We make disc publishing equipment and sell it through dealers to studios, archives and copy shops. Their customers want a desktop machine with a robotic arm that records and prints short runs of CDs and DVDs unattended.

1. We expect to sell 3,000 a year. Parts, labour and tool write-off should stay near €450 a unit.
2. It takes one bought spindle of 50 blanks and stacks 50 finished discs. Discs are 120 mm across and 1.2 mm thick, with a 15 mm hole, and weigh 16 g.
3. It records in a standard half-height 5.25-inch SATA drive with a 146 x 41.3 mm body and M3 side screws. Leave room for a second drive in a later version.
4. It prints with the three-colour inkjet cartridge that we stock: 41 x 46 x 50 mm, 85 g, 1200 dpi, contacts on the rear face. The nozzles must not dry out between jobs.
5. Closed, it is at most 500 mm wide, 500 mm deep and 310 mm high. With its cover open it fits under a shelf 600 mm above the table, and the cover needs no room behind the machine.
6. It weighs at most 13 kg.
7. It runs from our stock 12 V, 90 W supply (5.5 x 2.1 mm plug) and one USB 3.0 cable.
8. A power cut must not drop a disc.
9. Single discs can be delivered at the front with the cover shut.
10. Opening the cover pauses all motion.
11. It works in rooms from 10 to 35 °C.
12. The customer changes the cartridge without tools. A dealer changes the recorder without taking out the printer.

We assemble in house. Our suppliers cover machining, casting, plastics and rubber, sheet metal, springs, printed parts, electronics and finishing.

The designer's answer:

**Four stations in 500 mm**

The discs need four places: blanks, recorder, printer and finished stack. Side by side they take 146 + 133 + 2 x 130 = 539 mm, which is too wide. With the printer behind the recorder, 172 mm of drive, 213 mm of print tray and 167 mm in front for the discs make 552 mm, which is too deep. So the printer lies above the recorder, and both trays come out forward to the same place between two bins. The bins stand 263 mm apart. All picks then lie on one line, and the trays open inside the closed cover.

A swinging arm would need all its stations on one arc, but three stations in a row can't be equally far from one column. The printer needs a straight cross axis anyway, so the picker uses that axis too.

**One motor for two carriages**

The picker could have its own motor and belt. With every load on, the machine already draws about 7 A of the supply's 7.5 A, and a second carriage motor adds at least 1.3 A. It also adds cost. So the print carriage tows the picker. A steel hook on the picker drops over a lug on the print carriage. At the top of the lift a finger on the arm raises the hook, and the picker stays parked at the right while the carriage prints.

Both carriages run on sintered bushes on one ground 8 mm shaft, and a fork round the cross frame's edge stops them tipping. The print carriage weighs 0.16 kg. At mid-span it bends the shaft by 1.6 x 400³ / (48 x 210,000 x 201) = 0.05 mm, against a gap of 1.7 mm between nozzles and disc.

The brushed motor gives 4.8 N an ampere at the belt, less 0.25 A of idle current: 5 N at 1.3 A, and over 10 N at its 2.5 A limit. I estimate 4 N for towing. The remaining 6 N brings 0.6 kg to 500 mm/s in about 13 mm. An encoder strip of 150 lines an inch gives 600 counts an inch, so the controller must time the dots between counts.

**A 100 mm lift under a 310 mm roof**

The nose must reach the last disc on a bin's floor and still carry a disc over a full stack, which takes 87 mm. With 13 mm above that to raise the hook, the lift is 100 mm. With the guide posts above the head, they would start near z 193 and end near 325 mm. So the posts stand behind the bins, and the head reaches 87 mm forward on a mast.

That overhang has a price. Two bushes spread over 29.5 mm, with 0.04 mm of play, let the nose move 0.12 mm up and down. Pressing on a disc does not jam them: the belt drives the arm 18 mm from the rear post, and 2 x 0.1 x 18 / 29.5 = 0.12, well below 1. The second post only stops the arm from turning. It stands 12.5 mm from the first, so its play of 0.06 mm lets the nose swing 0.4 mm sideways.

A small stepper gives 10 N·mm at speed. Through 3:1 and a pulley of 5.09 mm pitch radius that is 5.9 N, against 1.2 N of arm and about 1 N of friction from its overhang. Holding current keeps 4 N.

**Holding a disc without power**

A vacuum cup, or a solenoid that grips, would let go in a power cut, so a spring grips and a solenoid releases. The spring pulls 0.52 N at 32.5 mm from the finger's pivot, and the finger presses the hole's wall 7.4 mm from it, with 2.3 N. At a friction of 0.2 on both sides that holds 0.9 N, and a disc weighs 0.16 N. The nose's tip has a radius of 2.5 mm, so it finds a hole that lies 5 mm aside; the bins keep discs within 2.7 mm.

**Feeding the print in whole steps**

The feed stepper turns 48 steps a revolution. Through 10:1 and a pinion that moves the tray 50.8 mm a turn, one step is 0.106 mm, exactly five rows at 1200 dpi. The feed can therefore run open loop from a home switch. A wire bow presses the tray on to its left guide, and its drag keeps the backlash on one side.

In a 35 °C room I allow 45 °C inside. The ABS tray then closes about 0.26 mm of its side play and the acetal guides at most 0.08 mm. The right side has 0.8 mm.

**Keeping the nozzles wet**

At the left end the carriage pushes a sled up ramps until a rubber cap meets the nozzles. The ramps end in a level dwell, so the head stays capped without power. A rubber blade wipes the nozzles on the way.

**A cover that fits under the shelf**

A cover hinged at the housing's rear top edge would swing its lip to about 635 mm. Hinged at y 138, z 225, the lip reaches 544 mm. The open cover rests past its balance point and stays over the housing. It is smoked polycarbonate, so the stacks can be seen. A magnet and a Hall switch report it open.

**Materials and processes at 3,000 a year**

The housing, bins, carriages and gears are injection moulded, as is usual at that volume. Walls are mostly 2 to 3 mm, with draft. Where mould halves shut on each other, edges lean 3 degrees, so the bins' windows need no slides.

The chassis is galvanised sheet, laser cut and bent, with no press tools to write off. Most of it is 1.5 mm and the base is 2 mm. A 3 mm base would add 412 x 396 x 1 mm of steel, 1.3 kg, and take the machine to 13.1 kg. End plates and cage sides stand with tenons in slots of the base, which set the printer to the recorder without jigs. The bins, cage sides and tray guides are each one part used twice, and both steppers are alike.

The main bought parts are the recorder, motors, solenoid, belts, bushes, encoder, cartridge and a USB-to-SATA module.

**Cables to two moving carriages**

Flat cables of 12 and 16 ways roll along the cross frame in loops of 10.5 mm radius, 35 times their thickness. The back of the picker is cut away, so that the print carriage's loop passes behind it when it is parked.

**Assembly and service**

The recorder, its cage and the print tray are built first and go on to the base. The printing and picking engine is built as a second unit and lowered into its slots. Boards, deck, chute and the finished shell with its lid follow.

The cartridge goes in from the front, then down past a spring leaf that a thumb frees. With the shell off, a driver reaches the recorder's front screws through holes in the end plates, so the printer stays in place.

**Check against the brief**

- Cost: not costed, so €450 isn't shown; parts, labour and tool write-off must be added up before release. The towed picker, the repeated parts and the laser-cut sheet serve it.
- 50 discs: met if each takes 1.28 mm in the stack, which must be measured on a bought spindle. They then stand 64 mm high in 68 mm.
- Recorder: met, 146 x 41.3 mm in a bay of 146 x 42.5 mm. Second drive: the bay, its screw holes and the lift's reach are there, but it would take the full load to about 110 W, and the 5 V load to 3.4 A on a 3 A converter, so that version needs a larger supply and converter.
- Printing at 1200 dpi: the feed step fits; dot timing and print quality are to be tested. Capping between jobs is met by layout, and its seal is to be tested. A power cut in mid-print leaves the head uncapped. To prevent that, it needs stored power for the way to the cap, which the main board lacks.
- Closed size: met, 452 x 445 x 279 mm of 500 x 500 x 310 mm. Open: met, 544 mm high of 600 mm, with nothing behind the housing.
- Mass: met, 11.8 kg of 13 kg.
- Supply: met, about 84 W of 90 W with everything on and the carriage at its 2.5 A limit. One USB 3.0 cable: met, through the module's hub.
- Power cut: the grip holds by its spring, 0.9 N against 0.16 N. The lift has no brake, so whether the arm sinks is to be tested; if it does, one must be added.
- Front delivery: to be tested. The chute's slope is 35 in 108, so a disc slides only while friction stays below 0.32. If it sticks, the slide must be steeper.
- Cover: met for the carriage, the lift, the gripper and the print tray, which the controller pauses. Not yet met for the recorder's tray: the recorder moves it by itself, and with its power on, a stroke that has begun runs to its end, up to 130 mm in 1.4 s. So two transistors on the main board must cut the recorder's 5 V and 12 V whenever the cover is open; they aren't in the model yet. That would spoil a disc burning behind the shut tray, but letting it spin on isn't a pause of all motion, so an exception for burning would need your consent. I allow 0.1 s for the recorder's capacitors and the motor's run-out, in which the tray moves 90 x 0.1 = 9 mm; how soon it stops is to be tested. The recorder will then restart each time the cover closes and may draw its tray in. The controller must therefore first lift a lowered arm to its carrying height, where the nose clears the tray by 122.6 - 103 = 19.6 mm, and only then switch the recorder on. There is no separate emergency stop.
- Temperature: the tray's play is met at 45 °C inside, where 0.34 of 0.8 mm closes, and at 10 °C the wire bow takes up 0.1 mm of shrinkage. That inside temperature has to be worked out for the 58 W of burning and printing, and is to be tested.
- Cartridge without tools: met; the estimated 10 N on the leaf is to be tested. Recorder change: met; with the bins out, its 148 mm front passes between walls 153 mm apart.
- The disc sensor rests on the label 30 mm from the centre, so ink drying time is to be tested.

design.py (build123d, millimetres) builds the pieces and their assembly, and ends with product, the parts list, where each made piece names the folder of its shop programs. Its other words: bodies: what moves as one, the first standing still; joins: how the copies of a body hold; joints: a tree, each at 0 in the pose drawn; stops: copies that meet at the end of a range; loops: pins that close a linkage; couples: gears, screws, belts and cables; followers: pushed along until they touch; springs: their two ends; cables: drawn only; order: each copy with the way it comes from, and how far; show: about six seconds of the product at work; along: threaded on before the wire is fixed; bends: pressed aside as the other moves; yearly: how many are made in a year; spec: the ratings, loads, sizes and flows of such a product; drives: what moves each axis; tools: tool points with their payload. Part 1 of 4:

FILE: design.py
"""Desktop disc publisher with a picker arm, one recorder and an inkjet printer.

x runs to the right, y to the rear and z up from the table; the origin lies under the carried disc.
Pieces that occur once are laid out in these axes."""
import math
from functools import cache

from build123d import *


# Screws
PILOT, CLEAR, BOSS = 2.3, 3.4, 6.4  # for thread-forming screws of 2.9
SMALL_PILOT, SMALL_CLEAR, SMALL_BOSS = 1.7, 2.5, 4.6  # for those of 2.2
CLINCH_HOLE = 4.2  # for self-clinching M3 nuts and standoffs

# Mouldings
SHUT_OFF = 3  # the lean of an edge along which the halves of a mould shut on each other
COVE, SMALL_COVE, ROOT = 1.2, 1, 0.8  # inside corners of walls of 2.5, of 2, and of thinner walls, ribs and bosses

# Discs: ECMA-130
DISC_D, DISC_HOLE, DISC_T, DISC_PITCH = 120, 15, 1.2, 1.28
LEFT_DISCS, RIGHT_DISCS = 20, 32
CARRY_Z = 131.4  # underside of the carried disc

# Housing
WALL, LEAN = 3, 1.2
FLOOR, DECK_TOP, HOOD_TOP, FASCIA_Z = 6, 31, 266, 257
HALF_WIDTH = 217.5  # at the floor
DECK_NOSE, DECK_CORNER, DECK_CORNER_R, DECK_REAR = -93, -65, 16, 67.5
BAY_HALF, BAY_FRONT = 76, 64
GUARD_TOP, GUARD_T, GUARD_END = 124, 3.4, 50  # the wall behind each bin
DECK_SCREWS = [(s * x, y) for s in (-1, 1) for x, y in ((180, -48), (80, -52), (185, 52), (88, 52))]
CHEEK_FOOT, CHEEK_KNEE, CHEEK_TOP = (19, DECK_TOP), (48, 196), (50, HOOD_TOP)
CHEEK_LEFT, CHEEK_RIGHT, CHEEK_STEP = -201, 198, (185, 226)
CHEEK_SCREWS = [(-208, 25.5), (208, 25.5)]
FASCIA_Y, RECESS_Y, RECESS_X = 62, 78, (-140, 60)
HOOD_REAR, HOOD_ROOT = (132, HOOD_TOP), (150, 217)
BACK_FOOT, BACK_TOP = (340, FLOOR), (324, 181)
BACK_SHOULDER = (262, 193)
SHOULDER_Z, PORT_HALF, PORT_TOP = 218, 190, 160
REAR_SCREW_X, REAR_SCREW_Z = (-150, 0, 150), 167
PANEL_HALF, PANEL_CROWN_Y, PANEL_R, PANEL_LEAN, PANEL_WALL = 226, 175, 3200, 1.5, 2.5
PANEL_FOOT, PANEL_BELLY, PANEL_TOP = (25, FLOOR), (33, 115), (53, 198)
PANEL_CREST, PANEL_TAIL, PANEL_HEEL = (185, 202.5), (324, 182), (342, FLOOR)
PANEL_SCREWS = [(112, 40), (250, 40), (125, 150), (238, 150)]
BEZEL_AT, BEZEL_L, BEZEL_W, BEZEL_H = (161, 100), 80, 40, 3
BUTTON_X, BUTTON_D, BUTTON_TOP, BUTTON_TRAVEL = (145, 178), 21, 273, 0.25
BUTTON_SIDE, BUTTON_CORNER, BLEND = 17, 3, 1.5  # the cartridge button is square; BLEND rounds the housing's edges
BUTTON_FLANGE, BUTTON_STEM = (-1.7, -0.5), -1.3  # under the bezel
BUTTON_BOARD_Z, BUTTON_BOARD_SCREWS = 258.8, [(BEZEL_AT[0] + u * 24.5, BEZEL_AT[1] + v * 12.5) for u in (-1, 1) for v in (-1, 1)]
LAMP_X, LAMP_Y, LAMP_BOARD_Z, LAMP_BOARD_LEFT = 84, 116, 257, -122
LAMP_SCREWS = [(-100, LAMP_Y), (60, LAMP_Y)]

# Lid, shut
PIVOT, PIVOT_D, PIVOT_SHANK, LID_EAR, LID_OPEN = (138, 225), 9, 5, 21, 127
PIVOT_L, PIVOT_HEAD, PIVOT_SPIGOT, PIVOT_FLATS, PIVOT_SEAT, WASHER_T = 5.4, 12, 2.6, 4, 9.6, 0.8
PIVOT_THREAD, PIVOT_END = 3, 9  # an M3 stud, and its end from the shoulder
LID_HALF, LID_LEAN, LID_WALL = 221.7, 1.0, 3
LID_NOSE = [(0, -97), (70, -93), (140, -84), (210, -67), (290, -38)]  # z, and the y of the front's middle
LID_SAG, LID_CORNER_R = 28, 19
LID_TAIL, LID_HEEL, LID_SLOPE = (122, 279), (146, 220), 3
NOTCH_HALF, NOTCH_TOP = 65.5, 40
GRIP_HALF, GRIP_TOP, GRIP_NOSE, GRIP_SAG = 88, 58, -103, 12
BUTTON_NOTCH_X, BUTTON_NOTCH_Y = (116, 207), 76
BADGE_Y, BADGE_L, BADGE_W = -28, 70, 30
MAGNET_Y = 112

# Bins and chute
BIN_X, BIN_R, BIN_WALL, BIN_FLOOR, BIN_TOP = 131.5, 61, 2, 47, 115
BIN_FLOOR_R, BIN_FRONT, BIN_CORNER = 58, -50, (-54, 8)  # the floor lies back between the posts; its front corners' angle from the x axis, and their radius
BIN_POSTS, BIN_WINDOW_TOP = (-47, -24, 23, 43), 106  # edges of the posts at their tops, in degrees from the x axis; they keep a disc within 2.7 of the middle
CHUTE_HALF, CHUTE_WALL, CHUTE_NOSE, CHUTE_LIP, CHUTE_KNEE = 63.8, 2.3, -100, 6.5, (-74, 38)
CHUTE_REAR, CHUTE_TOP = 8, 43  # the crest lies behind the middle of a dropped disc, which tips it forward
CHUTE_SCREWS = [(-42, -30), (42, -30)]

# Chassis
SHEET, BEND_R = 1.5, 1.5
EDGE_BREAK = 0.4  # the chamfer on cut edges that a hand meets
BEND = SHEET + BEND_R  # from a bend's start to its outer face
BASE_T, BASE_HALF, BASE_FRONT, BASE_REAR = 2, 206, -60, 336
TENON, TENON_GAP, TENON_LOW = 7, 2, FLOOR - BASE_T + 0.3  # the end plates and the cage sides stand in slots of the base
FEET = [(s * 165, y) for s in (-1, 1) for y in (-25, 140, 300)]
END_X, END_FRONT, END_REAR = 200, 70, 192  # END_X: the inner face of the end plates
END_FOOT_SCREWS = [(s * 191, y) for s in (-1, 1) for y in (90, 172)]
REAR_FOOT_SCREWS = [(x, 326) for x in (-184, -60, 0, 60, 184)]
REAR_LEAN = math.degrees(math.atan2(BACK_FOOT[0] - BACK_TOP[0], BACK_TOP[1] - FLOOR))
FRAME_Y, FRAME_LOW, FRAME_TOP, RAIL_Y, RAIL_LOW = 158, 118.5, 198, 140, 188
FRAME_SCREWS = [(169, 131), (169, 185)]
CABLE_SLOT_X = 8
CAGE_HALF, CAGE_FRONT, CAGE_REAR, CAGE_OUT, BED_Z = 73, 70, 312, 88, 110
CAGE_MID = (CAGE_FRONT + CAGE_REAR) / 2
CAGE_SCREW_X, GUIDE_SCREW_Y, CAGE_FOOT_Y = 82, (150, CAGE_MID, 232), (90, CAGE_MID, 292)
GUIDE_MID = sum(GUIDE_SCREW_Y[:2]) / 2
BRACES = [(s * 78, GUIDE_MID) for s in (-1, 1)]  # standoffs that tie the cross frame to the tray's bed
BOARD_Z, BOARD_T = 12, 1.6
MAIN_AT, MAIN_L, MAIN_W = (144, 270), 104, 126
MAIN_HOLES = [(u * 47, v * 51 - 7) for u in (-1, 1) for v in (-1, 1)]
JACK_X, USB_X = 166, -150
JACK_PEG = (JACK_X - MAIN_AT[0], 60.5)
JACK_HOLE = 13  # passes the grip of a 5.5 x 2.1 barrel plug
BRIDGE_AT, BRIDGE_L, BRIDGE_W = (USB_X, 298), 70, 70
BRIDGE_HOLES = [(u * 30, v * 22 - 8) for u in (-1, 1) for v in (-1, 1)]

# Recorder: half-height 5.25 inch bay, SFF-8551
BAY_W, BAY_H, BAY_DEPTH, BAY_Z = 146, 41.3, 167, (24, 66)
BAY_SCREW_Y, BAY_SCREW_Z, BLANK_SCREW_Y = (116.4, 195.6), 10, 76
DRIVER_HOLE = 9  # in the end plates, so that the recorder is changed with the print engine in place
DRAWER_HALF, DRAWER_Z, DRAWER_TRAVEL = 64, (88, 103), 130

# Carriage drive: GT2 belt, 6 wide
SHAFT, SHAFT_D, SHAFT_HALF, SHAFT_PLAY = (138, 141), 8, END_X + SHEET + 2.2, 0.04
BELT_PITCH, BELT_W, PULLEY_TEETH, PULLEY_OD = 2, 6, 16, 9.68
PITCH_R = PULLEY_TEETH * BELT_PITCH / (2 * math.pi)
X_PULLEY, X_CENTRES, X_BELT_Y = (-178, 153), 320, 151
X_IDLER = (X_PULLEY[0] + X_CENTRES, X_PULLEY[1])
X_PARK, X_END = -152, 136
BUFFER_T, X_MOTOR_PITCH, X_MOTOR_L, X_MOTOR_SHAFT, X_MOTOR_TAB = 2, 25, 50, 3.175, 11.8
STUD_D, STUD_L, STUD_END, STUD_PLAY, COLLAR_D, COLLAR_T = 4, 13.3, 15, 0.08, 7, 0.8  # STUD_L: to its clip
SPIGOT_D, SPIGOT_SUNK, CARRIER_REACH = 3, 4.2, 12
LATCH_PIN = (SPIGOT_D + 0.03, 7, SHEET + 0.4)
CLIP_D, CLIP_W = 3.2, 0.7  # groove for DIN 6799 3.2
SMALL_SEAT = 8.97  # reamed, for the 5 x 9 sintered bushes
STRIP_Y, STRIP_Z, STRIP_T, STRIP_POST = 151.5, 163.5, 0.2, 186
HOOK_HOLE, HOOK_BAR = 1.6, 1.6  # a spring's loop passes through the sheet and closes round a bar
SPRING_D, SPRING_WIRE, SPRING_L, SPRING_FREE = 4, 0.3, 22, 15.5  # SPRING_L: between the anchors' faces; SPRING_FREE: inside the hooks
SLED_SPRING_WIRE, SLED_SPRING_FREE = 0.25, 12.3  # too weak to push the parked carriage off the cap

# Print carriage
HUB_R, BUSH_SEAT, CARRIAGE_BACK, FORK_PLAY = 7.8, 11.92, 143.5, 0.35
CARRIAGE_X, CARRIAGE_WEB, CARRIAGE_FRONT, CARRIAGE_LOW, LEDGE_Z = (-42, 6), -10, 70, 119.5, 172
CARTRIDGE_AT, CARTRIDGE_W, CARTRIDGE_L, CARTRIDGE_Z, NOZZLE_Z = (-18, 96), 41, 46, 121.7, 117.2
CARTRIDGE_EDGE, CRADLE_LEAD, CONTACT_Z, FLEX_Z = 1, 0.8, (128, 140), 157
LEAF_T, LEAF_W, LEAF_R, LEAF_Y, LEAF_Z = 0.6, 20, 2.4, 64.5, (127, 141)  # LEAF_Z: its flat foot
LEAF_KNEE, LEAF_NOSE, LEAF_SLOPE, LEAF_TIP, LEAF_FREE = 5, 3, 35, (67, 186), 2.5  # knee and nose: from the cartridge's top edge
LEAF_SCREWS = [(CARTRIDGE_AT[0] + s * 5, 136) for s in (-1, 1)]
CARRIAGE_BOARD_SCREWS = [(CARRIAGE_WEB, STRIP_Z), (CARRIAGE_WEB, 171)]
ENCODER_X, LUG_HALF, LUG_TOP = -3, 3, 192
CLAMP_SEAT, CLAMP_REACH, CLAMP_T = 1.2, 6, 2  # the clamp's seat from the belt's edge, and its screw from the belt

# Picker
PLATE_X, PLATE_FRONT, PLATE_LOW, PLATE_TOP = 38, 58, 120, 252.5  # PLATE_X: the side plate's inner face
SHOE_X, SHOE_WEB, SHOE_FRONT, SHOE_TOP = (CARRIAGE_X[1], PLATE_X), 31, 124, 244
SHOE_SCREWS = [(128.5, 239), (131, 156)]
POST_X, POST_Y, POST_D = 19, (74.5, 87), 5
POST_SPIGOT, POST_SCREW, POST_THREAD, POST_SLOT = (4, 1.3), 2.5, 6.6, (5.02, 6)
LIFT_DOWN, LIFT_UP = -87, 13
LIFT_PULLEY, LIFT_CENTRES, LIFT_BELT_X, LIFT_CLAMP_Z = (108, 130), 118, 28, 225
LIFT_IDLER = (LIFT_PULLEY[0], LIFT_PULLEY[1] + LIFT_CENTRES)
MODULE, PINION_TEETH, LIFT_TEETH, FEED_TEETH, SHIFT = 0.6, 12, 36, 120, 0.3
LIFT_MOTOR_WAY, LIFT_EAR_WAY = 120, 35
STEPPER_D, STEPPER_L, STEPPER_EARS = 35, 20.5, 21
PICKER_BOARD_X, PICKER_BOARD_SCREWS, TOP_SENSOR = 34.4, [(69, 242), (69, 214)], (82, 225)
MOTOR_WIRE_HOLE = (71, 157)
LATCH_PIVOT, LATCH_Y, LATCH_LIFT, LATCH_PLAY = (SHOE_WEB, 190), 122.3, 8, 0.5

# Arm and head
HEAD_LOW, HEAD_TOP, HEAD_WALL, COVER_LOW = 134.2, 179.8, 1.6, 174
HEAD_LEFT, HEAD_RIGHT, HEAD_HALF = -19, 39, 14
MAST_HALF, MAST_FRONT, MAST_REAR, MAST_TOP, SLIDER_REAR = 8.1, 44, 54.5, 246, 101.2
SLIDER_LOW, SLIDER_TOP = PLATE_LOW + SHEET - LIFT_DOWN, PLATE_TOP - SHEET - LIFT_UP
NOSE_R, NOSE_TIP, NOSE_CONE = 7, 2.5, 30  # the tip finds a hole that lies 5 aside
NOSE_LOW = CARRY_Z - 1 - (NOSE_R - NOSE_TIP) / math.tan(math.radians(NOSE_CONE))
FINGER_PIVOT, FINGER_T, FINGER_PLAY, FINGER_EYE, FINGER_SWING = (-6, 139.5), 3, 0.3, (-8.3, 172), 8
PLUNGER_X, PLUNGER_DROP, SOLENOID_Z = 4, 1, (145, 167)
SOLENOID_SCREWS = [(15, -6), (15, 6)]
SPRING_POST_X = 17.5
FEELER_PIVOT, FEELER_T, FEELER_HUB, FEELER_DROP = (22.5, 139.5), 1.4, -8, 13
HEAD_SENSOR, HEAD_BOARD_Z, SENSOR_REACH = (28, 0), 160, 11
SNAP_X, SNAP_Z, COVER_NOTCH_HALF, MAST_RIB = (-2, 8), (175.2, 177), 3, (13.2, 191)
BRUSH_X, BRUSH_Z, HEAD_VENT_Y = (2, 36), (138, 147), (-5, 5)

# Print tray
TRAY_HALF, TRAY_RIGHT, TRAY_REAR, TRAY_TOP, TRAY_SEAT_Y, TRAY_BACK = 64.5, 64.1, 278, 115.5, 132, 38
WING_HALF, WING_PLAY, WING_FRONT, WING_T, TRAY_PEG = 66.7, 0.8, 66, 2, (-60, 208)  # the left wing and the peg guide the tray; it grows to the right when warm
GUIDE_HALF, GUIDE_LIP, GUIDE_TOP, GUIDE_HOLES, GUIDE_PEGS = 98.5, 65, BED_Z + 4, (20.5, 61.5), [(70, -24), (70, 92)]  # along a guide from its middle
TRAY_SPRING_Y, TRAY_SPRING_HALF, TRAY_SPRING_BACK, TRAY_SPRING_D, TRAY_SPRING_R, TRAY_SPRING_FREE = 108, 31, 72, 1, 6, 7
# A full step of the feed motor moves the tray 1/240 inch, five rows at 1200 dpi
RACK_PITCH, RACK_PINION_TEETH, RACK_X, RACK_Z, RACK_PLAY = 25.4 / 8, 16, -61.6, 114.5, 0.7
RACK_MODULE = RACK_PITCH / math.pi
FEED_SHAFT, FEED_D, FEED_BRACKET_X = (SHAFT[0], RACK_Z + RACK_MODULE * RACK_PINION_TEETH / 2), 5, -69.6
FEED_BRACKET_SCREWS, FEED_EAR_WAY = [(-80, 131), (-92, 131)], -15
HOME_SENSOR, HOME_BOARD_Z = (63.5, 302), 118.5
LIP_HALF, LIP_Z, LIP_SCREW_Z, LIP_TAB_X = 47, (108.5, 116), 112.7, 38

# Plugs, each in the axes of its board
MAIN_PLUGS = {"picker": (-28, -58.3), "carriage": (-8, -58.3), "carriage motor": (8, -57), "lamps": (22, -58), "buttons": (35, -58),
              "feed motor": (-45, -22), "home": (-46, 2.5), "bridge": (-45, 21), "recorder": (-28, 54)}
RIBBON_Z = {"picker": 171, "carriage": 179}
PICKER_PLUGS = {"main": (-5, RIBBON_Z["picker"] - TOP_SENSOR[1]), "motor": (11.5, -57), "head": (6, -30)}
CARRIAGE_PLUGS = {"main": (15, RIBBON_Z["carriage"] - STRIP_Z), "head": (27, 16)}
SENSOR_PLUG, COIL_PLUG, BUTTON_PLUG, LAMP_PLUG = (0, -7.5), (0, -1), (12, 12), (LAMP_BOARD_LEFT + 4, 0)

# Flat flex cables of 0.5 pitch, with their contacts on opposite sides: pin 1 goes to pin 1, and both ends' sockets take these lists
RIBBON_PITCH, RIBBON_T, RIBBON_RISE, RIBBON_LOOP = 0.5, 0.3, 1.05, 120  # RIBBON_RISE: above the face under a socket or clip
RIBBON_MID, RIBBON_Y = 175.5, (CARRIAGE_BACK + BOARD_T + RIBBON_RISE, FRAME_Y - RIBBON_RISE)
RIBBON_R, RIBBON_FIXED_R = 10.5, 5.4  # the rolling loop, and the bends that lie still
RIBBON_FRONT = RIBBON_Y[1] - 2 * RIBBON_R  # the loop's front run
LOOP_WAY_Y, LOOP_WAY_HALF = RIBBON_FRONT - RIBBON_RISE, 5.5  # the picker's back is cut away to here, so that the loop rolls behind it
RIBBON_PINS = {"picker": ["LIFT_A1", "LIFT_A2", "LIFT_B2", "LIFT_B1", "+12V_PICKER", "+12V_PICKER", "COIL", "COIL", "GND", "GND", "TOP", "FEELER"],
               "carriage": ["+10V", "+10V", "+10V", "GND", "GND", "DATA", "CLOCK", "LATCH", "FIRE", "TEMP", "ID", "GND", "+3V3", "ENC_A", "ENC_B", "GND"]}

# Cable clips
BASE_CLIPS, FLANGE_CLIPS, TOP_CLIP = [(x, 315) for x in (-40, 40)], [(x, 167) for x in (-130, 100)], (192, 150)
HOOD_CLIP, ROOF_CLIP = (-192, 24), (-183, 14)  # x, and how far from the hood's root: up its rear wall, and along the roof
CARRIAGE_CLIP_X, PICKER_CLIP_Y = -1, 128

# Service station
SLED_X, SLED_HALF, SLED_Z, SLED_PINS, SLED_PIN_Z, SLED_EYE_T = (-185, -117), 16.7, (102, 110), (-177, -143), 105.5, 2
SLED_RUN, SLED_RISE, SLED_DWELL, SERVICE_LOW, SERVICE_END, WIPER_GIVE, CAP_GIVE = 12, 3, 2, 98, -91, 0.9, 1.4
WELL_X, WELL_HALF, WELL_FLOOR, FELT_T, VENT_D, VENT_W = (-136, -118.6), 15, 103.6, 10, 1.3, 0.6
CAP_X, WIPER_X = CARTRIDGE_AT[0] + X_PARK + SLED_RUN, -139.5
SERVICE_SCREWS = [(88, 89), (104, 89)]


# ---------------------------------------------------------------- sketch and feature helpers

ADD, CUT, KEEP = Mode.ADD, Mode.SUBTRACT, Mode.INTERSECT
FAR = 420
PLANES = {"x": Plane.YZ, "y": Plane.XZ, "z": Plane.XY}  # sketches are in (y, z), (x, z) and (x, y)
NORMAL = {"x": 1, "y": -1, "z": 1}


def tan(degrees):
    return math.tan(math.radians(degrees))


def polar(r, degrees, about=(0, 0)):
    return about[0] + r * math.cos(math.radians(degrees)), about[1] + r * math.sin(math.radians(degrees))


class via(tuple):
    """In an outline: the point through which an arc passes from one corner to the next."""


def outline(*points):
    """A face from corners (u, v), rounded corners (u, v, r) and the middles of arcs via((u, v))."""
    edges = []
    for k, p in enumerate(points):
        if not isinstance(p, via):
            q, after = points[(k + 1) % len(points)], points[(k + 2) % len(points)]
            edges.append(Edge.make_three_point_arc(p[:2], tuple(q), after[:2]) if isinstance(q, via) else Edge.make_line(p[:2], q[:2]))
    face = Face(Wire(edges))
    face = face if face.normal_at().Z > 0 else Face(Wire([e.reversed() for e in edges[::-1]]))
    for p in points:
        if len(p) == 3:
            face = face.fillet_2d(p[2], [face.vertices().sort_by_distance((*p[:2], 0))[0]])
    return face if face.normal_at().Z > 0 else -face


def rect(u0, u1, v0, v1, r=0):
    return outline(*[(u, v, r) if r else (u, v) for u, v in ((u0, v0), (u1, v0), (u1, v1), (u0, v1))])


def disc(d, at=(0, 0)):
    return Face(Wire.make_circle(d / 2)).translate((*at, 0))


def slot(a, b, width):
    way = math.degrees(math.atan2(b[1] - a[1], b[0] - a[0]))
    return outline(polar(width / 2, way - 90, a), polar(width / 2, way - 90, b), via(polar(width / 2, way, b)),
                   polar(width / 2, way + 90, b), polar(width / 2, way + 90, a), via(polar(width / 2, way + 180, a)))


def prism(axis, face, start, end, taper=0):
    """A sketch extruded along an axis; it narrows from start to end by the draft angle taper."""
    plane = PLANES[axis].offset(NORMAL[axis] * start)
    way = plane.z_dir * NORMAL[axis] * (end - start)
    solid = Solid.extrude(plane * face, way)
    if taper:
        sides = [f for f in solid.faces() if abs(f.normal_at().dot(plane.z_dir)) < 1e-6]
        solid = solid.draft(sides, Plane(plane.origin, z_dir=way), taper)
    return solid


def creases(solid, edges):
    """Those of the edges at which two faces meet without a blend."""
    normals = lambda edge: [f.normal_at(edge @ 0.5) for f in solid.faces() if any(edge.is_same(e) for e in f.edges())]
    return [edge for edge in edges if len(pair := normals(edge)) == 2 and pair[0].get_angle(pair[1]) > 30]


def coved(room, r, mouth):
    """A room with all its edges rounded but those of its mouth, which looks that way: the piece round it has no sharp inside corner."""
    rim = room.faces().sort_by(Axis((0, 0, 0), mouth))[-1].edges()
    return room.fillet(r, creases(room, [e for e in room.edges() if not any(e.is_same(other) for other in rim)]))


def rings(part, d, z):
    """The circles of a diameter at a height, such as the roots of bosses."""
    return [e for e in part.edges().filter_by(GeomType.CIRCLE) if abs(e.radius - d / 2) < 0.01 and abs(e.arc_center.Z - z) < 0.01]


def pad(axis, faces, start, end, taper=0, mode=ADD):
    add([prism(axis, face, start, end, taper) for face in (faces if isinstance(faces, list) else [faces])], mode=mode)


def pocket(axis, faces, start, end, taper=0):
    pad(axis, faces, start, end, taper, CUT)


def core_out(faces, mouth, floor, r):
    """Drafted pockets along x, with a fillet round each floor."""
    add([coved(prism("x", face, mouth, floor, 0.5), r, (mouth - floor, 0, 0)) for face in faces], mode=CUT)


def holes(axis, centres, d, start, end, taper=0):
    pocket(axis, [disc(d, c) for c in centres], start, end, taper)


def posts(axis, centres, d, start, end, taper=0.5):
    pad(axis, [disc(d, c) for c in centres], start, end, taper)


def turned(*profile):
    """A profile of (radius, z) revolved about the z axis."""
    return Solid.revolve(Plane.XZ * outline(*profile), 360, Axis.Z)


def clip_groove(r, z):
    """The corners of a groove for a small E-clip, from z upward."""
    return [(r, z), (CLIP_D / 2, z), (CLIP_D / 2, z + CLIP_W), (r, z + CLIP_W)]


def flange(a, b, out, up, profile, angle=90, t=SHEET, r=BEND_R):
    """Bends a flange up from the sheet's edge a-b, which lies on the face that it bends toward.

    profile: its length beyond the bend, or its outline in (along a-b, beyond the bend)."""
    a, b, out, up = Vector(a), Vector(b), Vector(out), Vector(up)
    length, along = (b - a).length, (b - a).normalized()
    hinge = Axis(a + up * r, out.cross(up))
    edge = Face(Wire.make_polygon([a, b, b - up * t, a - up * t]))
    face = profile if isinstance(profile, Face) else rect(0, length, 0, profile)
    leg = Solid.extrude(Plane(a, x_dir=along, z_dir=along.cross(out)) * face, -up * t)
    add([Solid.revolve(edge, angle, hinge), leg.rotate(hinge, angle)])


def bent_strip(corners, t, r):
    """The section of a strip: one face follows the corners, the other lies to the left of it. r: the bends' inner radius."""
    points = [Vector(c) for c in corners]
    ways = [(b - a).normalized() for a, b in zip(points, points[1:])]
    near, far = [], []
    for p, come, go in zip(points, ways[:1] + ways, ways + ways[-1:]):
        q, turn = p + Vector(0, 0, t).cross(come + go) / (1 + come.dot(go)), come.cross(go).Z
        near.append((p.X, p.Y, r + t * (turn > 0)) if turn else (p.X, p.Y))
        far.append((q.X, q.Y, r + t * (turn < 0)) if turn else (q.X, q.Y))
    return outline(*near, *far[::-1])


def side_x(z):
    """Half the width of the deck and the upper shell at a height."""
    return HALF_WIDTH - (z - FLOOR) * tan(LEAN)


def back_y(z):
    """The upper shell's rear face at a height."""
    return BACK_FOOT[0] + (z - FLOOR) * (BACK_TOP[0] - BACK_FOOT[0]) / (BACK_TOP[1] - FLOOR)


def cheek_y(z):
    """The front face of the cheeks at a height."""
    (y0, z0), (y1, z1) = (CHEEK_FOOT, CHEEK_KNEE) if z <= CHEEK_KNEE[1] else (CHEEK_KNEE, CHEEK_TOP)
    return y0 + (z - z0) * (y1 - y0) / (z1 - z0)


def opened(point):
    """Where a point (y, z) of the shut lid lies when the lid is open."""
    y, z = point[0] - PIVOT[0], point[1] - PIVOT[1]
    return polar(math.hypot(y, z), math.degrees(math.atan2(z, y)) - LID_OPEN, PIVOT)


def both_ways(face, middle, ends, taper=0.5, mode=ADD):
    """Extrudes along x to both ends, with draft from a parting plane between them."""
    for end in ends:
        pad("x", face, middle, end, taper, mode)


def gear(teeth, module=MODULE, shift=0, turn=0):
    """Involute teeth of 20 degrees with backlash; a tooth points along the angle turn."""
    pitch = module * teeth / 2
    base, root, tip = pitch * math.cos(math.radians(20)), pitch - (1.25 - shift) * module, pitch + (1 + shift) * module
    involute = lambda r: math.sqrt(max(r * r / base ** 2 - 1, 0)) - math.acos(min(base / r, 1))
    half = lambda r: math.degrees((math.pi / 2 + 2 * shift * tan(20) - 0.14) / teeth + involute(pitch) - involute(r))
    start, points = max(root, base), []
    middle = (start + tip) / 2
    for a in (turn + 360 * k / teeth for k in range(teeth)):
        flank = lambda s: [polar(root, a + s * half(root))] * (root < base) + [polar(start, a + s * half(start)), via(polar(middle, a + s * half(middle))), polar(tip, a + s * half(tip))]
        points += flank(-1) + flank(1)[::-1]
    return outline(*points)


def pulley_teeth():
    """GT2 grooves."""
    r, points = PULLEY_OD / 2, []
    for a in (360 * k / PULLEY_TEETH for k in range(PULLEY_TEETH)):
        points += [polar(r, a - 7.7), via(polar(r - 0.75, a)), polar(r, a + 7.7), via(polar(r, a + 180 / PULLEY_TEETH))]
    return outline(*points)


def facing(way, *at, turn=0):
    """A place whose z axis points along "+x", "-y" and so on."""
    spin = {"+z": (0, 0, 0), "-z": (180, 0, 0), "+x": (0, 90, 0), "-x": (0, -90, 0), "+y": (-90, 0, 0), "-y": (90, 0, 0)}[way]
    return Location(at, spin) * Rot(0, 0, turn)


# ---------------------------------------------------------------- housing

def deck_body(inset=0):
    """The deck's outside, or with an inset the room under it."""
    half, corner, r = HALF_WIDTH - inset, DECK_CORNER + inset, DECK_CORNER_R - inset
    with BuildPart() as body:
        pad("z", outline((-half, DECK_REAR - inset), (-half, corner, r), via((0, DECK_NOSE + inset)), (half, corner, r), (half, DECK_REAR - inset)),
            FLOOR, DECK_TOP - inset, LEAN)
        pocket("z", [rect(-CHUTE_HALF - 0.3 - inset, CHUTE_HALF + 0.3 + inset, -FAR, CHUTE_REAR + 1 + inset, COVE + inset),
                     rect(-BAY_HALF - inset, BAY_HALF + inset, BAY_FRONT - 0.3 - inset, FAR, COVE)], FLOOR, DECK_TOP, -0.6)
    return body.part


def bin_foot(inset):
    """The outline of a bin's floor and skirt."""
    (x, y), r = polar(BIN_FLOOR_R, BIN_CORNER[0]), BIN_CORNER[1]
    face = outline((x, y, r), via((0, BIN_FLOOR_R)), (-x, y, r), via((0, BIN_FRONT)))
    return Face(face.outer_wire().offset_2d(-inset))


def guard(s):
    """The wall behind a bin. The deck's rear face runs on up through the fillet at its root."""
    inner, outer = DECK_REAR - 0.6 - GUARD_T, DECK_REAR - 0.6
    arc = lambda r, degrees: (s * polar(r, degrees, (BIN_X, 0))[0], polar(r, degrees)[1])
    plate, rear = rect(-FAR, FAR, -FAR, FAR), [(DECK_REAR - (z - FLOOR) * tan(LEAN), z) for z in (FLOOR, DECK_TOP + 2)]
    with BuildPart() as wall:
        pad("z", plate, FLOOR, DECK_TOP)
        pad("z", outline((s * (BAY_HALF + 0.4), inner), arc(inner, 90), via(arc(inner, 70)), arc(inner, GUARD_END),
                         arc(outer, GUARD_END), via(arc(outer, 70)), arc(outer, 90), (s * (BAY_HALF + 0.4), outer)), DECK_TOP, GUARD_TOP, 0.5)
        fillet(wall.edges().group_by(Axis.Z)[2].filter_by(lambda e: 2 * GUARD_T < e.length < FAR), BLEND)
        pocket("z", plate, FLOOR, DECK_TOP)
        pocket("x", outline(*rear, (FAR, DECK_TOP + 2), (FAR, FLOOR)), -FAR, FAR)
    return wall.part


def make_deck():
    with BuildPart() as deck:
        add(deck_body())
        fillet([e for e in deck.edges().group_by(Axis.Z)[-1] if e.center().Y < 0 and abs(e.center().X) > CHUTE_HALF + 5], 1.2)
        add(coved(deck_body(WALL), BLEND, (0, 0, -1)), mode=CUT)
        for s in (-1, 1):
            add(guard(s))
            seat = bin_foot(BIN_WALL + 0.25).cut(bin_foot(BIN_WALL + 2.05)).translate((s * BIN_X, 0, 0))  # locates the bin
            pad("z", seat.faces()[0], DECK_TOP, DECK_TOP + 2.5)
        posts("z", DECK_SCREWS, BOSS, DECK_TOP - WALL, FLOOR)
        fillet(rings(deck, BOSS, DECK_TOP - WALL), ROOT)
        holes("z", DECK_SCREWS, PILOT + 0.1, FLOOR, DECK_TOP - WALL - 1, 0.5)
        holes("z", CHEEK_SCREWS, CLEAR, DECK_TOP - WALL, DECK_TOP)
    return deck.part


def chute_z(y):
    """The height of the chute's slide."""
    return CHUTE_LIP + (y - CHUTE_NOSE) * (CHUTE_TOP - 1.5 - CHUTE_LIP) / (CHUTE_REAR - CHUTE_NOSE)


def chute_slope(rise, start=CHUTE_NOSE - 5, end=CHUTE_REAR + 5):
    """All that lies under the slide, raised by rise."""
    return outline((start, -20), (end, -20), (end, chute_z(end) + rise), (start, chute_z(start) + rise))


def chute_body(inset=0):
    half = CHUTE_HALF - inset
    return prism("z", outline((-half, CHUTE_REAR - inset), (-half, CHUTE_NOSE + 4 + inset), via((0, CHUTE_NOSE + inset)),
                              (half, CHUTE_NOSE + 4 + inset), (half, CHUTE_REAR - inset)), 3, CHUTE_TOP + 2, 0.5)


def chute_sole():
    """What lies under the chute's rim: its nose drops over the base's edge."""
    return prism("x", outline((-FAR, -60), (FAR, -60), (FAR, FLOOR), (-64, FLOOR), (-67, 3.5), (-FAR, 3.5)), -FAR, FAR)


def chute_room():
    return coved(chute_body(CHUTE_WALL) & prism("x", chute_slope(-2.6), -FAR, FAR), COVE, (0, 0, -1))


def make_chute():
    half, rise = CHUTE_HALF - CHUTE_WALL - 0.3, 1.2
    slide = [(-half - 0.6, 35), (-half, rise, SMALL_COVE), (-44, rise), (-40, 0), (-25, 0), (-22, rise), (-16, rise), (-13, 0)]  # two ribs and a land at each side
    section = Plane.XZ.offset(5 - CHUTE_NOSE) * outline(*slide, *[(-x, *rest) for x, *rest in slide[::-1]]).translate((0, chute_z(CHUTE_NOSE - 5), 0))
    with BuildPart() as chute:
        add(chute_body())
        pad("x", outline((-FAR, 0), (CHUTE_REAR + 4, 0), (CHUTE_REAR + 4, CHUTE_TOP), CHUTE_KNEE, (CHUTE_NOSE + 4, DECK_TOP), (-FAR, DECK_TOP)), -FAR, FAR, mode=KEEP)
        add(Solid.extrude(section, (0, 120, chute_z(120) - chute_z(0))), mode=CUT)
        add([chute_room(), chute_sole()], mode=CUT)
        for x, y in CHUTE_SCREWS:
            add(prism("z", disc(BOSS - 0.4, (x, y)), FLOOR, CHUTE_TOP, -0.7) & prism("x", chute_slope(-1), -FAR, FAR))
            holes("z", [(x, y)], PILOT + 0.1, FLOOR, chute_z(y) - 3, 0.5)
    return chute.part


ROOF_DIP = (opened(LID_TAIL)[0], opened(LID_TAIL)[1] - 0.1)  # the roof passes under the open lid's edge


def shell_body(inset=0):
    """The upper shell's outside, or with an inset the room in it."""
    low = FLOOR - 10 * bool(inset)
    profile = outline((cheek_y(FLOOR - 10), FLOOR - 10), CHEEK_KNEE, CHEEK_TOP, (*HOOD_REAR, 5), (*HOOD_ROOT, 6), via(ROOF_DIP),
                      BACK_SHOULDER, (*BACK_TOP, 5), (back_y(FLOOR - 10), FLOOR - 10))
    profile = Face(profile.outer_wire().offset_2d(-inset, kind=Kind.INTERSECTION)) if inset else profile
    left, right, y, deep = CHEEK_LEFT - inset, CHEEK_RIGHT + inset, FASCIA_Y + inset, RECESS_Y + inset
    a, b = RECESS_X[0] - inset * 0.5, RECESS_X[1] + inset * 0.5
    bay = outline((left, 0), (right, 0), (right, y), (b + 8, y, 10 - inset), (b - 8, deep, 10 + inset), (a + 8, deep, 10 + inset), (a - 8, y, 10 - inset), (left, y))
    with BuildPart() as body:
        pad("x", profile, -FAR, FAR)
        pad("y", outline(*[(s * (side_x(z) - inset), z) for s, z in ((-1, low), (1, low), (1, 280), (-1, 280))]), -FAR, FAR, mode=KEEP)
        if not inset:
            fillet([e for e in body.edges() if abs(e.center().X) > 200 and e.center().Z > FLOOR + 1], BLEND)
        pocket("z", bay, FASCIA_Z, HOOD_TOP + 1, -1 if not inset else 0.5)
        if inset == WALL:
            fillet(creases(body.part, [e for e in body.edges() if e.center().Z > HOOD_TOP - WALL - 0.1 or abs(e.center().X) > side_x(HOOD_TOP) - WALL and e.center().Z > FLOOR]), BLEND)
        x, y = BEZEL_AT
        pad("z", slot((x - (BEZEL_L - BEZEL_W) / 2, y), (x + (BEZEL_L - BEZEL_W) / 2, y), BEZEL_W - 2 * inset), HOOD_TOP - inset, HOOD_TOP + BEZEL_H - inset, 10)
        if inset in (0, WALL):
            fillet(body.edges().group_by(Axis.Z)[-1], BLEND)
    return body.part


def shell_arches():
    """The openings that run out at the shell's rim: the front, the step over the deck, and the rear."""
    edge = [(CHEEK_STEP[0] + (CHEEK_STEP[1] - z) * tan(SHUT_OFF), z) for z in (CHEEK_KNEE[1], FASCIA_Z)]
    front = outline((CHEEK_LEFT + 3.5, 0), (CHEEK_RIGHT + 2, 0), *edge, (CHEEK_LEFT + 6, FASCIA_Z))
    sides = outline((-FAR, -60), (FAR, -60), (FAR, FLOOR), (DECK_REAR + 2, FLOOR), (DECK_REAR + 0.3, DECK_TOP), (-FAR, DECK_TOP))
    rear = outline((-PORT_HALF - 9, 0), (PORT_HALF + 9, 0), (PORT_HALF, PORT_TOP, 6), (-PORT_HALF, PORT_TOP, 6))
    return [prism("y", front, -FAR, FASCIA_Y), prism("x", sides, -FAR, FAR), prism("y", rear, 300, FAR)]


def leaning(at, way, low):
    """An edge that leans by SHUT_OFF from a place under the fascia down to a height: its foot and its top."""
    return [(at + way * (FASCIA_Z - low) * tan(SHUT_OFF), low), (at, FASCIA_Z)]


def shell_reveals():
    """What is taken from the cheeks from above: the left one's reveal and the right one's step. Both narrow downward."""
    step = CHEEK_STEP[1]
    left = outline((CHEEK_LEFT + 2.4, DECK_TOP), *leaning(RECESS_X[0] - 20, -1, DECK_TOP), (CHEEK_LEFT, FASCIA_Z))
    right = outline(*leaning(CHEEK_STEP[0] - 15, 1, step)[::-1], *leaning(CHEEK_RIGHT, -1, step))
    ahead = lambda y, low: prism("x", outline((-FAR, low), *leaning(y, -1, low), (-FAR, FASCIA_Z)), -FAR, FAR)
    return [prism("y", left, -FAR, FAR) & ahead(FASCIA_Y, DECK_TOP), prism("y", right, -FAR, FAR) & ahead(cheek_y(FASCIA_Z) + WALL + 2, step)]


PIVOT_X = side_x(PIVOT[1] + PIVOT_SEAT / 2 + 0.5)  # the flat seat of a pivot's shoulder


def shell_pins():
    """The holes in the shell's walls: the lid's pivots, whose flats they hold, and the screws at the sides and the rear."""
    flats = PIVOT_FLATS / 2 + 0.05
    keyed = disc(PIVOT_SHANK + 0.1).intersect(rect(-flats, flats, -PIVOT_SHANK, PIVOT_SHANK)).faces()[0]
    sides = [(keyed, PIVOT), *[(disc(SMALL_CLEAR + 0.2), at) for at in PANEL_SCREWS]]
    return [*[prism("x", hole.translate((*at, 0)), s * (side_x(at[1]) - WALL - 1), s * FAR) for s in (-1, 1) for hole, at in sides],
            *[prism("x", disc(PIVOT_SEAT, PIVOT), s * PIVOT_X, s * FAR) for s in (-1, 1)],
            *[prism("x", disc(BOSS, (y, z)), s * side_x(z - BOSS / 2), s * FAR) for s in (-1, 1) for y, z in PANEL_SCREWS if y < HOOD_ROOT[0]],
            *[prism("y", disc(CLEAR + 0.3, (x, REAR_SCREW_Z + 0.1)), back_y(REAR_SCREW_Z) - WALL - 1, FAR) for x in REAR_SCREW_X]]


def button_plan(more=0):
    half = BUTTON_SIDE / 2 + more
    return rect(-half, half, -half, half, BUTTON_CORNER + more)


@cache
def make_upper_shell():
    with BuildPart() as shell:
        add(shell_body())
        for s in (-1, 1):  # the shoulder on which the lid's skirt closes
            shoulder = outline((64, FLOOR), (HOOD_ROOT[0] - 3, FLOOR), (HOOD_ROOT[0] - 7, SHOULDER_Z), (68, SHOULDER_Z - 1))
            proud = outline(*[(s * (side_x(z) + out), z) for z, out in ((FLOOR, -1), (FLOOR, 0.7), (230, 0.7), (230, -1))])
            add(prism("x", shoulder, 0, s * FAR) & prism("y", proud, 0, FAR))
        add([shell_body(WALL), *shell_arches()], mode=CUT)
        reveal = outline((CHEEK_LEFT + 2.4, DECK_TOP), (CHEEK_LEFT, FASCIA_Z), (CHEEK_LEFT - WALL, FASCIA_Z), (CHEEK_LEFT - 0.2, DECK_TOP))
        add(prism("y", reveal, 0, FASCIA_Y) & prism("x", outline((cheek_y(DECK_TOP) + 1, DECK_TOP), *leaning(FASCIA_Y, -1, DECK_TOP),
                                                                 (cheek_y(FASCIA_Z) + 1, FASCIA_Z), (CHEEK_KNEE[0] + 1, CHEEK_KNEE[1])), -FAR, FAR))
        add(shell_reveals(), mode=CUT)
        behind_reveal = lambda p: CHEEK_LEFT - WALL - 0.1 < p.X < CHEEK_LEFT and abs(p.Y - cheek_y(p.Z) - WALL) < 0.1
        fillet([e for e in shell.edges() if e.length > 10 * WALL and behind_reveal(e.center())], COVE)
        for s in (-1, 1):  # the flat seat of a pivot's washer
            pad("x", rect(PIVOT[0] - PIVOT_SEAT / 2, PIVOT[0] + PIVOT_SEAT / 2, PIVOT[1] - PIVOT_SEAT / 2, PIVOT[1] + PIVOT_SEAT), s * (PIVOT_X - WALL), s * (PIVOT_X - 1))
        add(shell_pins(), mode=CUT)
        for at in CHEEK_SCREWS:
            add(prism("z", disc(BOSS - 0.6, at), DECK_TOP, 90, -0.5) & shell_body(1))
        holes("z", CHEEK_SCREWS, PILOT + 0.1, DECK_TOP, DECK_TOP + 17, 0.5)
        roof = HOOD_TOP + BEZEL_H - WALL
        pocket("z", [button_plan(0.25).translate((BUTTON_X[0], BEZEL_AT[1], 0)), disc(BUTTON_D + 0.5, (BUTTON_X[1], BEZEL_AT[1]))], roof, roof + WALL)
        for screws, under, board in ((BUTTON_BOARD_SCREWS, roof, BUTTON_BOARD_Z), (LAMP_SCREWS, HOOD_TOP - WALL, LAMP_BOARD_Z)):
            posts("z", screws, SMALL_BOSS, under, board + 1.6)
            holes("z", screws, SMALL_PILOT, board + 1.6, under + 1.2)
    return shell.part


def panel_outline(inset=0):
    face = outline(PANEL_FOOT, PANEL_HEEL, (*PANEL_TAIL, 4), via(PANEL_CREST), (*PANEL_TOP, 4), via(PANEL_BELLY))
    return Face(face.outer_wire().offset_2d(-inset, kind=Kind.INTERSECTION)) if inset else face


def panel_inside(s):
    """All that lies inside the rim of a side panel."""
    return prism("y", outline((0, -60), (s * (side_x(-60) + 0.9), -60), (s * (side_x(280) + 0.9), 280), (0, 280)), -FAR, FAR)


def panel_body(s, inset=0):
    """A side panel's outside, or with an inset its hollow."""
    x = PANEL_HALF - inset
    sag = lambda y: (s * (x - PANEL_R + math.sqrt(PANEL_R ** 2 - (y - PANEL_CROWN_Y) ** 2)), y)
    plan = outline((0, 0), sag(0), via(sag(PANEL_CROWN_Y)), sag(360), (0, 360))
    crown = prism("z", plan, FLOOR - 20, 240).rotate(Axis((s * PANEL_HALF, 0, FLOOR), (0, 1, 0)), -s * PANEL_LEAN)
    return prism("x", panel_outline(inset), s * 212, s * 230, 1.5) & crown


def side_panel(s):
    with BuildPart() as panel:
        add(panel_body(s))
        fillet([e for e in panel.faces().sort_by(Axis.X)[-1 if s > 0 else 0].edges() if e.center().Z > FLOOR + 1], BLEND)
        add([panel_body(s, PANEL_WALL), panel_inside(s)], mode=CUT)
        for y, z in PANEL_SCREWS:
            seat = side_x(z - BOSS / 2)
            add(prism("x", disc(SMALL_BOSS + 0.4, (y, z)), s * seat, s * 230, -0.5) & panel_body(s, 1))
            holes("x", [(y, z)], SMALL_PILOT, s * seat, s * (side_x(z) + 5.5))
    return panel.part


def make_left_panel():
    return side_panel(-1)


def make_right_panel():
    return side_panel(1)


def lid_top(y):
    return LID_TAIL[1] - (LID_TAIL[0] - y) * tan(LID_SLOPE)


@cache
def lid_body(inset=0):
    """The lid's outside, or with an inset the room in it."""
    sections = []
    for z, nose in LID_NOSE:
        half, front = LID_HALF - (z - FLOOR) * tan(LID_LEAN) - inset, nose + inset * (1 + 0.08 * (z / 290) ** 2)
        corner = front + LID_SAG * (1 + 0.15 * z / 290)
        plan = outline((-half, 190), (-half, corner, LID_CORNER_R - inset), via((0, front)), (half, corner, LID_CORNER_R - inset), (half, 190))
        sections.append(plan.translate((0, 0, z)).outer_wire())
    half = GRIP_HALF - inset
    grip = outline((-half, -80), (-half, GRIP_NOSE + GRIP_SAG + inset), via((0, GRIP_NOSE + inset)), (half, GRIP_NOSE + GRIP_SAG + inset), (half, -80))
    with BuildPart() as body:
        add(Solid.make_loft(sections))
        pad("x", outline((-FAR, -1), (FAR, -1), (FAR, lid_top(FAR) - inset), (-FAR, lid_top(-FAR) - inset)), -FAR, FAR, mode=KEEP)
        if inset == LID_WALL:
            fillet([e for e in body.faces().sort_by(Axis.Z)[-1].edges() if e.center().Y < LID_HEEL[0]], BLEND)
        pad("z", grip, 1, GRIP_TOP - inset, 1)
    return body.part


LID_PARTING = polar(LID_EAR / 2, LID_SLOPE, PIVOT)  # where the ear round the pivot reaches furthest back


def lid_arches():
    """All that lies under the lid's rim, and the notch over the chute."""
    gap = 0.15
    rim = outline((-FAR, -60), (FAR, -60), (FAR, LID_PARTING[1]), LID_PARTING, LID_HEEL, (PANEL_TOP[0] + 0.7, PANEL_TOP[1] + 4),
                  via((PANEL_BELLY[0] - gap, PANEL_BELLY[1])), (PANEL_FOOT[0] - gap, FLOOR), (-FAR, FLOOR))
    notch = outline((-NOTCH_HALF - 2, 0), (NOTCH_HALF + 2, 0), (NOTCH_HALF, NOTCH_TOP, 3), (-NOTCH_HALF, NOTCH_TOP, 3))
    return [prism("x", rim.cut(disc(LID_EAR, PIVOT)).faces()[0], -FAR, FAR), prism("y", notch, -FAR, 0)]


def lid_tail():
    """All that lies behind the lid's rear edge."""
    behind = outline(LID_HEEL, LID_PARTING, (FAR, LID_PARTING[1]), (FAR, 338), (2 * LID_TAIL[0] - LID_HEEL[0], 2 * LID_TAIL[1] - LID_HEEL[1]))
    return prism("x", behind.cut(disc(LID_EAR, PIVOT)).faces()[0], -FAR, FAR)

def lid_pins():
    return [prism("x", disc(PIVOT_D + 0.2, PIVOT), s * 213, s * FAR) for s in (-1, 1)]


def lid_plane(y, x=0, depth=0):
    return Location((x, y, lid_top(y) - depth), (LID_SLOPE, 0, 0))


@cache
def make_lid():
    with BuildPart() as lid:
        add(lid_body())
        add([lid_body(LID_WALL), *lid_arches(), lid_tail()], mode=CUT)
        pocket("z", rect(*BUTTON_NOTCH_X, BUTTON_NOTCH_Y, 150, 6), 268, 285, -2)
        add(lid_pins(), mode=CUT)
    return lid.part


def badge_recess():
    return prism("z", disc(8), 0, 0.6, 10)  # clears the mark of the lid's sprue


def make_badge():
    with BuildPart() as badge:
        for z, less in ((0, 0), (1, 0.03), (2, 2.5)):
            with BuildSketch(Plane.XY.offset(z)):
                Ellipse(BADGE_L / 2 - less, BADGE_W / 2 - less)
        loft(ruled=True)
        add(badge_recess(), mode=CUT)
    return badge.part


def make_lid_pivot():
    """A lock nut on its stud clamps the shell's wall between a washer and the shoulder at z = 0, and two flats keep it from turning; the lid turns under the head."""
    r, head, shank, stud = PIVOT_D / 2, PIVOT_HEAD / 2, PIVOT_SHANK / 2, PIVOT_THREAD / 2
    with BuildPart() as pin:
        add(turned((0, -PIVOT_END), (stud - 0.3, -PIVOT_END), (stud, 0.3 - PIVOT_END), (stud, -PIVOT_SPIGOT), (shank - 0.3, -PIVOT_SPIGOT), (shank, 0.3 - PIVOT_SPIGOT), (shank, 0),
                   (r - 0.3, 0), (r, 0.3), (r, PIVOT_L), (head, PIVOT_L), (head, PIVOT_L + 0.7), (head - 0.3, PIVOT_L + 1), (0, PIVOT_L + 1)))
        pocket("z", [rect(-r, r, s * PIVOT_FLATS / 2, s * r) for s in (-1, 1)], -PIVOT_SPIGOT, 0)
    return pin.part


def bin_bore():
    """The room for the discs."""
    return coved(prism("z", disc(2 * BIN_R), BIN_FLOOR, BIN_TOP + 1, -0.6), SMALL_COVE, (0, 0, 1))


def post_edges(z):
    """The y of the posts' four edges at a height; the posts narrow downward."""
    tops, ways = (BIN_TOP, BIN_WINDOW_TOP, BIN_WINDOW_TOP, BIN_TOP), (1, -1, 1, -1)
    return [polar(BIN_R + 1, degrees)[1] + way * (top - z) * tan(SHUT_OFF) for degrees, top, way in zip(BIN_POSTS, tops, ways)]


def bin_sides():
    """The posts and the rails over the windows, as seen from the side."""
    (front, sill, jamb, rear), window, top = (post_edges(z) for z in (DECK_TOP, BIN_WINDOW_TOP, BIN_TOP))
    return prism("x", outline((front, DECK_TOP), (sill, DECK_TOP), (window[1], BIN_WINDOW_TOP, 4), (window[2], BIN_WINDOW_TOP, 4), (jamb, DECK_TOP),
                              (rear, DECK_TOP), (top[3], BIN_TOP), (top[0], BIN_TOP)), -FAR, FAR)


def bin_underside():
    """The room under the floor, which runs on into the root of each post."""
    front, sill, jamb, rear = post_edges(DECK_TOP)
    roots = [disc(2 * BIN_R - 0.6).intersect(rect(-FAR, FAR, a + 1.6, b - 1.6)).faces()[0] for a, b in ((front, sill), (jamb, rear))]
    plan = bin_foot(BIN_WALL).fuse(*roots).clean().faces()[0]
    corners = [v for v in plan.vertices() if any(abs(abs(v.Y - y) - 1.6) < 0.01 for y in (front, sill, jamb, rear))]
    return coved(prism("z", plan.fillet_2d(COVE + 0.1, corners), DECK_TOP, BIN_FLOOR - BIN_WALL, 0.6), SMALL_COVE, (0, 0, -1))


def make_bin():
    foot, lip = BIN_R + BIN_WALL - 0.3, BIN_R + BIN_WALL + 1.9
    with BuildPart() as tub:
        add(turned((BIN_FLOOR_R - 3, DECK_TOP), (foot, DECK_TOP), (foot + 0.9, BIN_TOP - 3, SMALL_COVE), (lip, BIN_TOP - 2), (lip, BIN_TOP), (BIN_FLOOR_R - 3, BIN_TOP)))
        add(bin_sides(), mode=KEEP)
        pad("z", bin_foot(0.1), BIN_FLOOR, DECK_TOP, 0.6)
        add([bin_underside(), bin_bore()], mode=CUT)
        pocket("z", [disc(26), *[outline((s * 26, -14, 2), (s * 48, 0, 2), (s * 26, 14, 2)) for s in (-1, 1)]], BIN_FLOOR - BIN_WALL, BIN_FLOOR)
    return tub.part


BUTTON_H = BUTTON_TOP - (HOOD_TOP + BEZEL_H - WALL)  # above the bezel's underside


def make_power_button():
    with BuildPart() as cap:
        top, r, (low, lip) = BUTTON_H, BUTTON_D / 2, BUTTON_FLANGE
        add(turned((0, BUTTON_STEM), (1.3, BUTTON_STEM), (1.5, top - 2), (r - 2, top - 2), (r - 1.8, low), (r + 1.3, low), (r + 1.3, lip), (r, lip), (r - 0.15, top, 1), (0, top)))
    return cap.part


def make_cartridge_button():
    low, lip = BUTTON_FLANGE
    with BuildPart() as cap:
        pad("z", button_plan(1.3), low, lip)
        pad("z", button_plan(), lip, BUTTON_H, 1)
        fillet(cap.edges().group_by(Axis.Z)[-1], 1)
        pocket("z", button_plan(-1.8), low, BUTTON_H - 2, 2)
        posts("z", [(0, 0)], 3, BUTTON_H - 2, BUTTON_STEM, 2)
    return cap.part


def disc_stack(count):
    """Discs on their stacking rings."""
    r, edge = DISC_D / 2, []
    for z in (k * DISC_PITCH for k in range(count)):
        edge += [(r - 0.5, z), (r, z + 0.25), (r, z + DISC_T - 0.25)]
    top = (count - 1) * DISC_PITCH + DISC_T
    with BuildPart() as stack:
        add(turned((DISC_HOLE / 2, 0), *edge, (r - 0.5, top), (DISC_HOLE / 2, top)))
    return stack.part


def make_left_stack():
    return disc_stack(LEFT_DISCS)


def make_right_stack():
    return disc_stack(RIGHT_DISCS)


def make_disc():
    with BuildPart() as blank:
        add(turned((DISC_HOLE / 2, 0), (DISC_D / 2, 0), (DISC_D / 2, DISC_T), (DISC_HOLE / 2, DISC_T)))
    return blank.part


# ---------------------------------------------------------------- chassis and recorder

def shifted(points, by):
    return [(u + by[0], v + by[1]) for u, v in points]


CAGE_FOOT_SCREWS = [(s * CAGE_SCREW_X, y) for s in (-1, 1) for y in CAGE_FOOT_Y]
GUIDE_SCREWS = [(s * CAGE_SCREW_X, y) for s in (-1, 1) for y in GUIDE_SCREW_Y]
BASE_STANDOFFS = shifted(MAIN_HOLES, MAIN_AT) + shifted(BRIDGE_HOLES, BRIDGE_AT)
HOME_STANDOFF = (HOME_SENSOR[0] + SENSOR_REACH, HOME_SENSOR[1])
FEED_MOTOR = (FEED_SHAFT[0], FEED_SHAFT[1] - MODULE * (PINION_TEETH + FEED_TEETH) / 2)
FEED_EARS = [polar(STEPPER_EARS, FEED_EAR_WAY + a, FEED_MOTOR) for a in (180, 0)]
RECORDER_SCREWS = [(y, BAY_Z[1] + BAY_SCREW_Z) for y in BAY_SCREW_Y]
X_MOTOR_SCREWS = [(X_PULLEY[0] + s * X_MOTOR_PITCH / 2, X_PULLEY[1]) for s in (-1, 1)]
STRIP_EYES = [(STRIP_Y - STRIP_T / 2 + s * (HOOK_BAR + HOOK_HOLE) / 2, STRIP_Z) for s in (-1, 1)]  # they hold the encoder strip's spring in the strip's plane


def on_tenons(front, rear):
    """The lower edge of an upright sheet: a tenon at each end, and between them the place of its foot's bend."""
    low = FLOOR + BEND
    return [(front, TENON_LOW, 1), (front + TENON, TENON_LOW, 1), (front + TENON, low), (rear - TENON, low), (rear - TENON, TENON_LOW, 1), (rear, TENON_LOW, 1)]


def tenon_slots(x, front, rear):
    """The left slots set x and the front ones y, each within 0.1; the others have room."""
    return [rect(s * (x - across), s * (x + SHEET + across), y - along, y + TENON + along)
            for s, across in ((-1, 0.1), (1, 0.6)) for y, along in ((front, 0.1), (rear - TENON, 0.6))]


def base_blank():
    with BuildPart() as base:
        pad("z", rect(-BASE_HALF, BASE_HALF, BASE_FRONT, BASE_REAR, 8), FLOOR - BASE_T, FLOOR)
        holes("z", DECK_SCREWS + CHUTE_SCREWS + CAGE_FOOT_SCREWS + END_FOOT_SCREWS + REAR_FOOT_SCREWS, CLEAR + 0.3, 0, FLOOR)
        holes("z", BASE_STANDOFFS, CLINCH_HOLE, 0, FLOOR)
        pocket("z", tenon_slots(END_X, END_FRONT, END_REAR) + tenon_slots(CAGE_HALF, CAGE_FRONT, CAGE_REAR), 0, FLOOR)
        pocket("z", [rect(x - 6, x + 6, y - 6, y + 6, 2) for x, y in CHEEK_SCREWS], 0, FLOOR)  # a driver reaches the cheeks' screws
    return base.part


def make_base():
    with BuildPart() as base:
        add(base_blank())
        chamfer([edge for face in base.faces().filter_by(Plane.XY) for edge in face.outer_wire().edges()], EDGE_BREAK)
    return base.part


def rear_wall(x, z, depth=0):
    """A place on the rear panel's outer face, which lies against the inside of the shell; its z axis points out."""
    return Location((x, back_y(z) - WALL / math.cos(math.radians(REAR_LEAN)), z), (REAR_LEAN - 90, 0, 0)) * Pos(0, 0, -depth)


def rear_openings(face):
    """The rims of the vents and the two ports in a face of the rear panel."""
    return [wire for wire in face.inner_wires() if wire.center().Z < PORT_TOP]


def make_rear_panel():
    lean, half = math.radians(REAR_LEAN), END_X + SHEET - BEND
    rise, forward = Vector(0, -math.sin(lean), math.cos(lean)), Vector(0, -math.cos(lean), -math.sin(lean))
    low = FLOOR + BEND * (1 + math.sin(lean))
    corner = rear_wall(0, low).position + forward * SHEET
    on_wall = lambda x, z: (x, (z - low) / math.cos(lean))
    wall = rect(-half, half, 0, on_wall(0, REAR_SCREW_Z + 7)[1]).cut(
        *[disc(CLINCH_HOLE, on_wall(x, REAR_SCREW_Z)) for x in REAR_SCREW_X], disc(JACK_HOLE, on_wall(JACK_X, BOARD_Z + 8.6)),
        rect(USB_X - 7.5, USB_X + 7.5, on_wall(0, BOARD_Z + 1)[1], on_wall(0, BOARD_Z + 16.5)[1], 1),
        *[slot((x, 45), (x, 90), 4) for x in range(-60, 61, 12)])  # vents
    with BuildPart() as panel:
        add(Solid.extrude(Plane(corner, x_dir=(1, 0, 0), z_dir=forward) * wall.faces()[0], -forward * SHEET))
        outside = max(panel.faces(), key=lambda f: -f.area * f.normal_at().dot(forward))
        chamfer([edge for wire in rear_openings(outside) for edge in wire.edges()], EDGE_BREAK)
        flange(corner + Vector(-half + 3, 0, 0), corner + Vector(half - 3, 0, 0), -rise, forward, 14, 90 + REAR_LEAN)
        for s in (-1, 1):
            flange(corner + Vector(s * half, 0, 0) + rise * 8, corner + Vector(s * half, 0, 0) + rise * 155, (s, 0, 0), forward, 22)
        holes("z", REAR_FOOT_SCREWS, CLINCH_HOLE, 0, FLOOR + SHEET)
    return panel.part
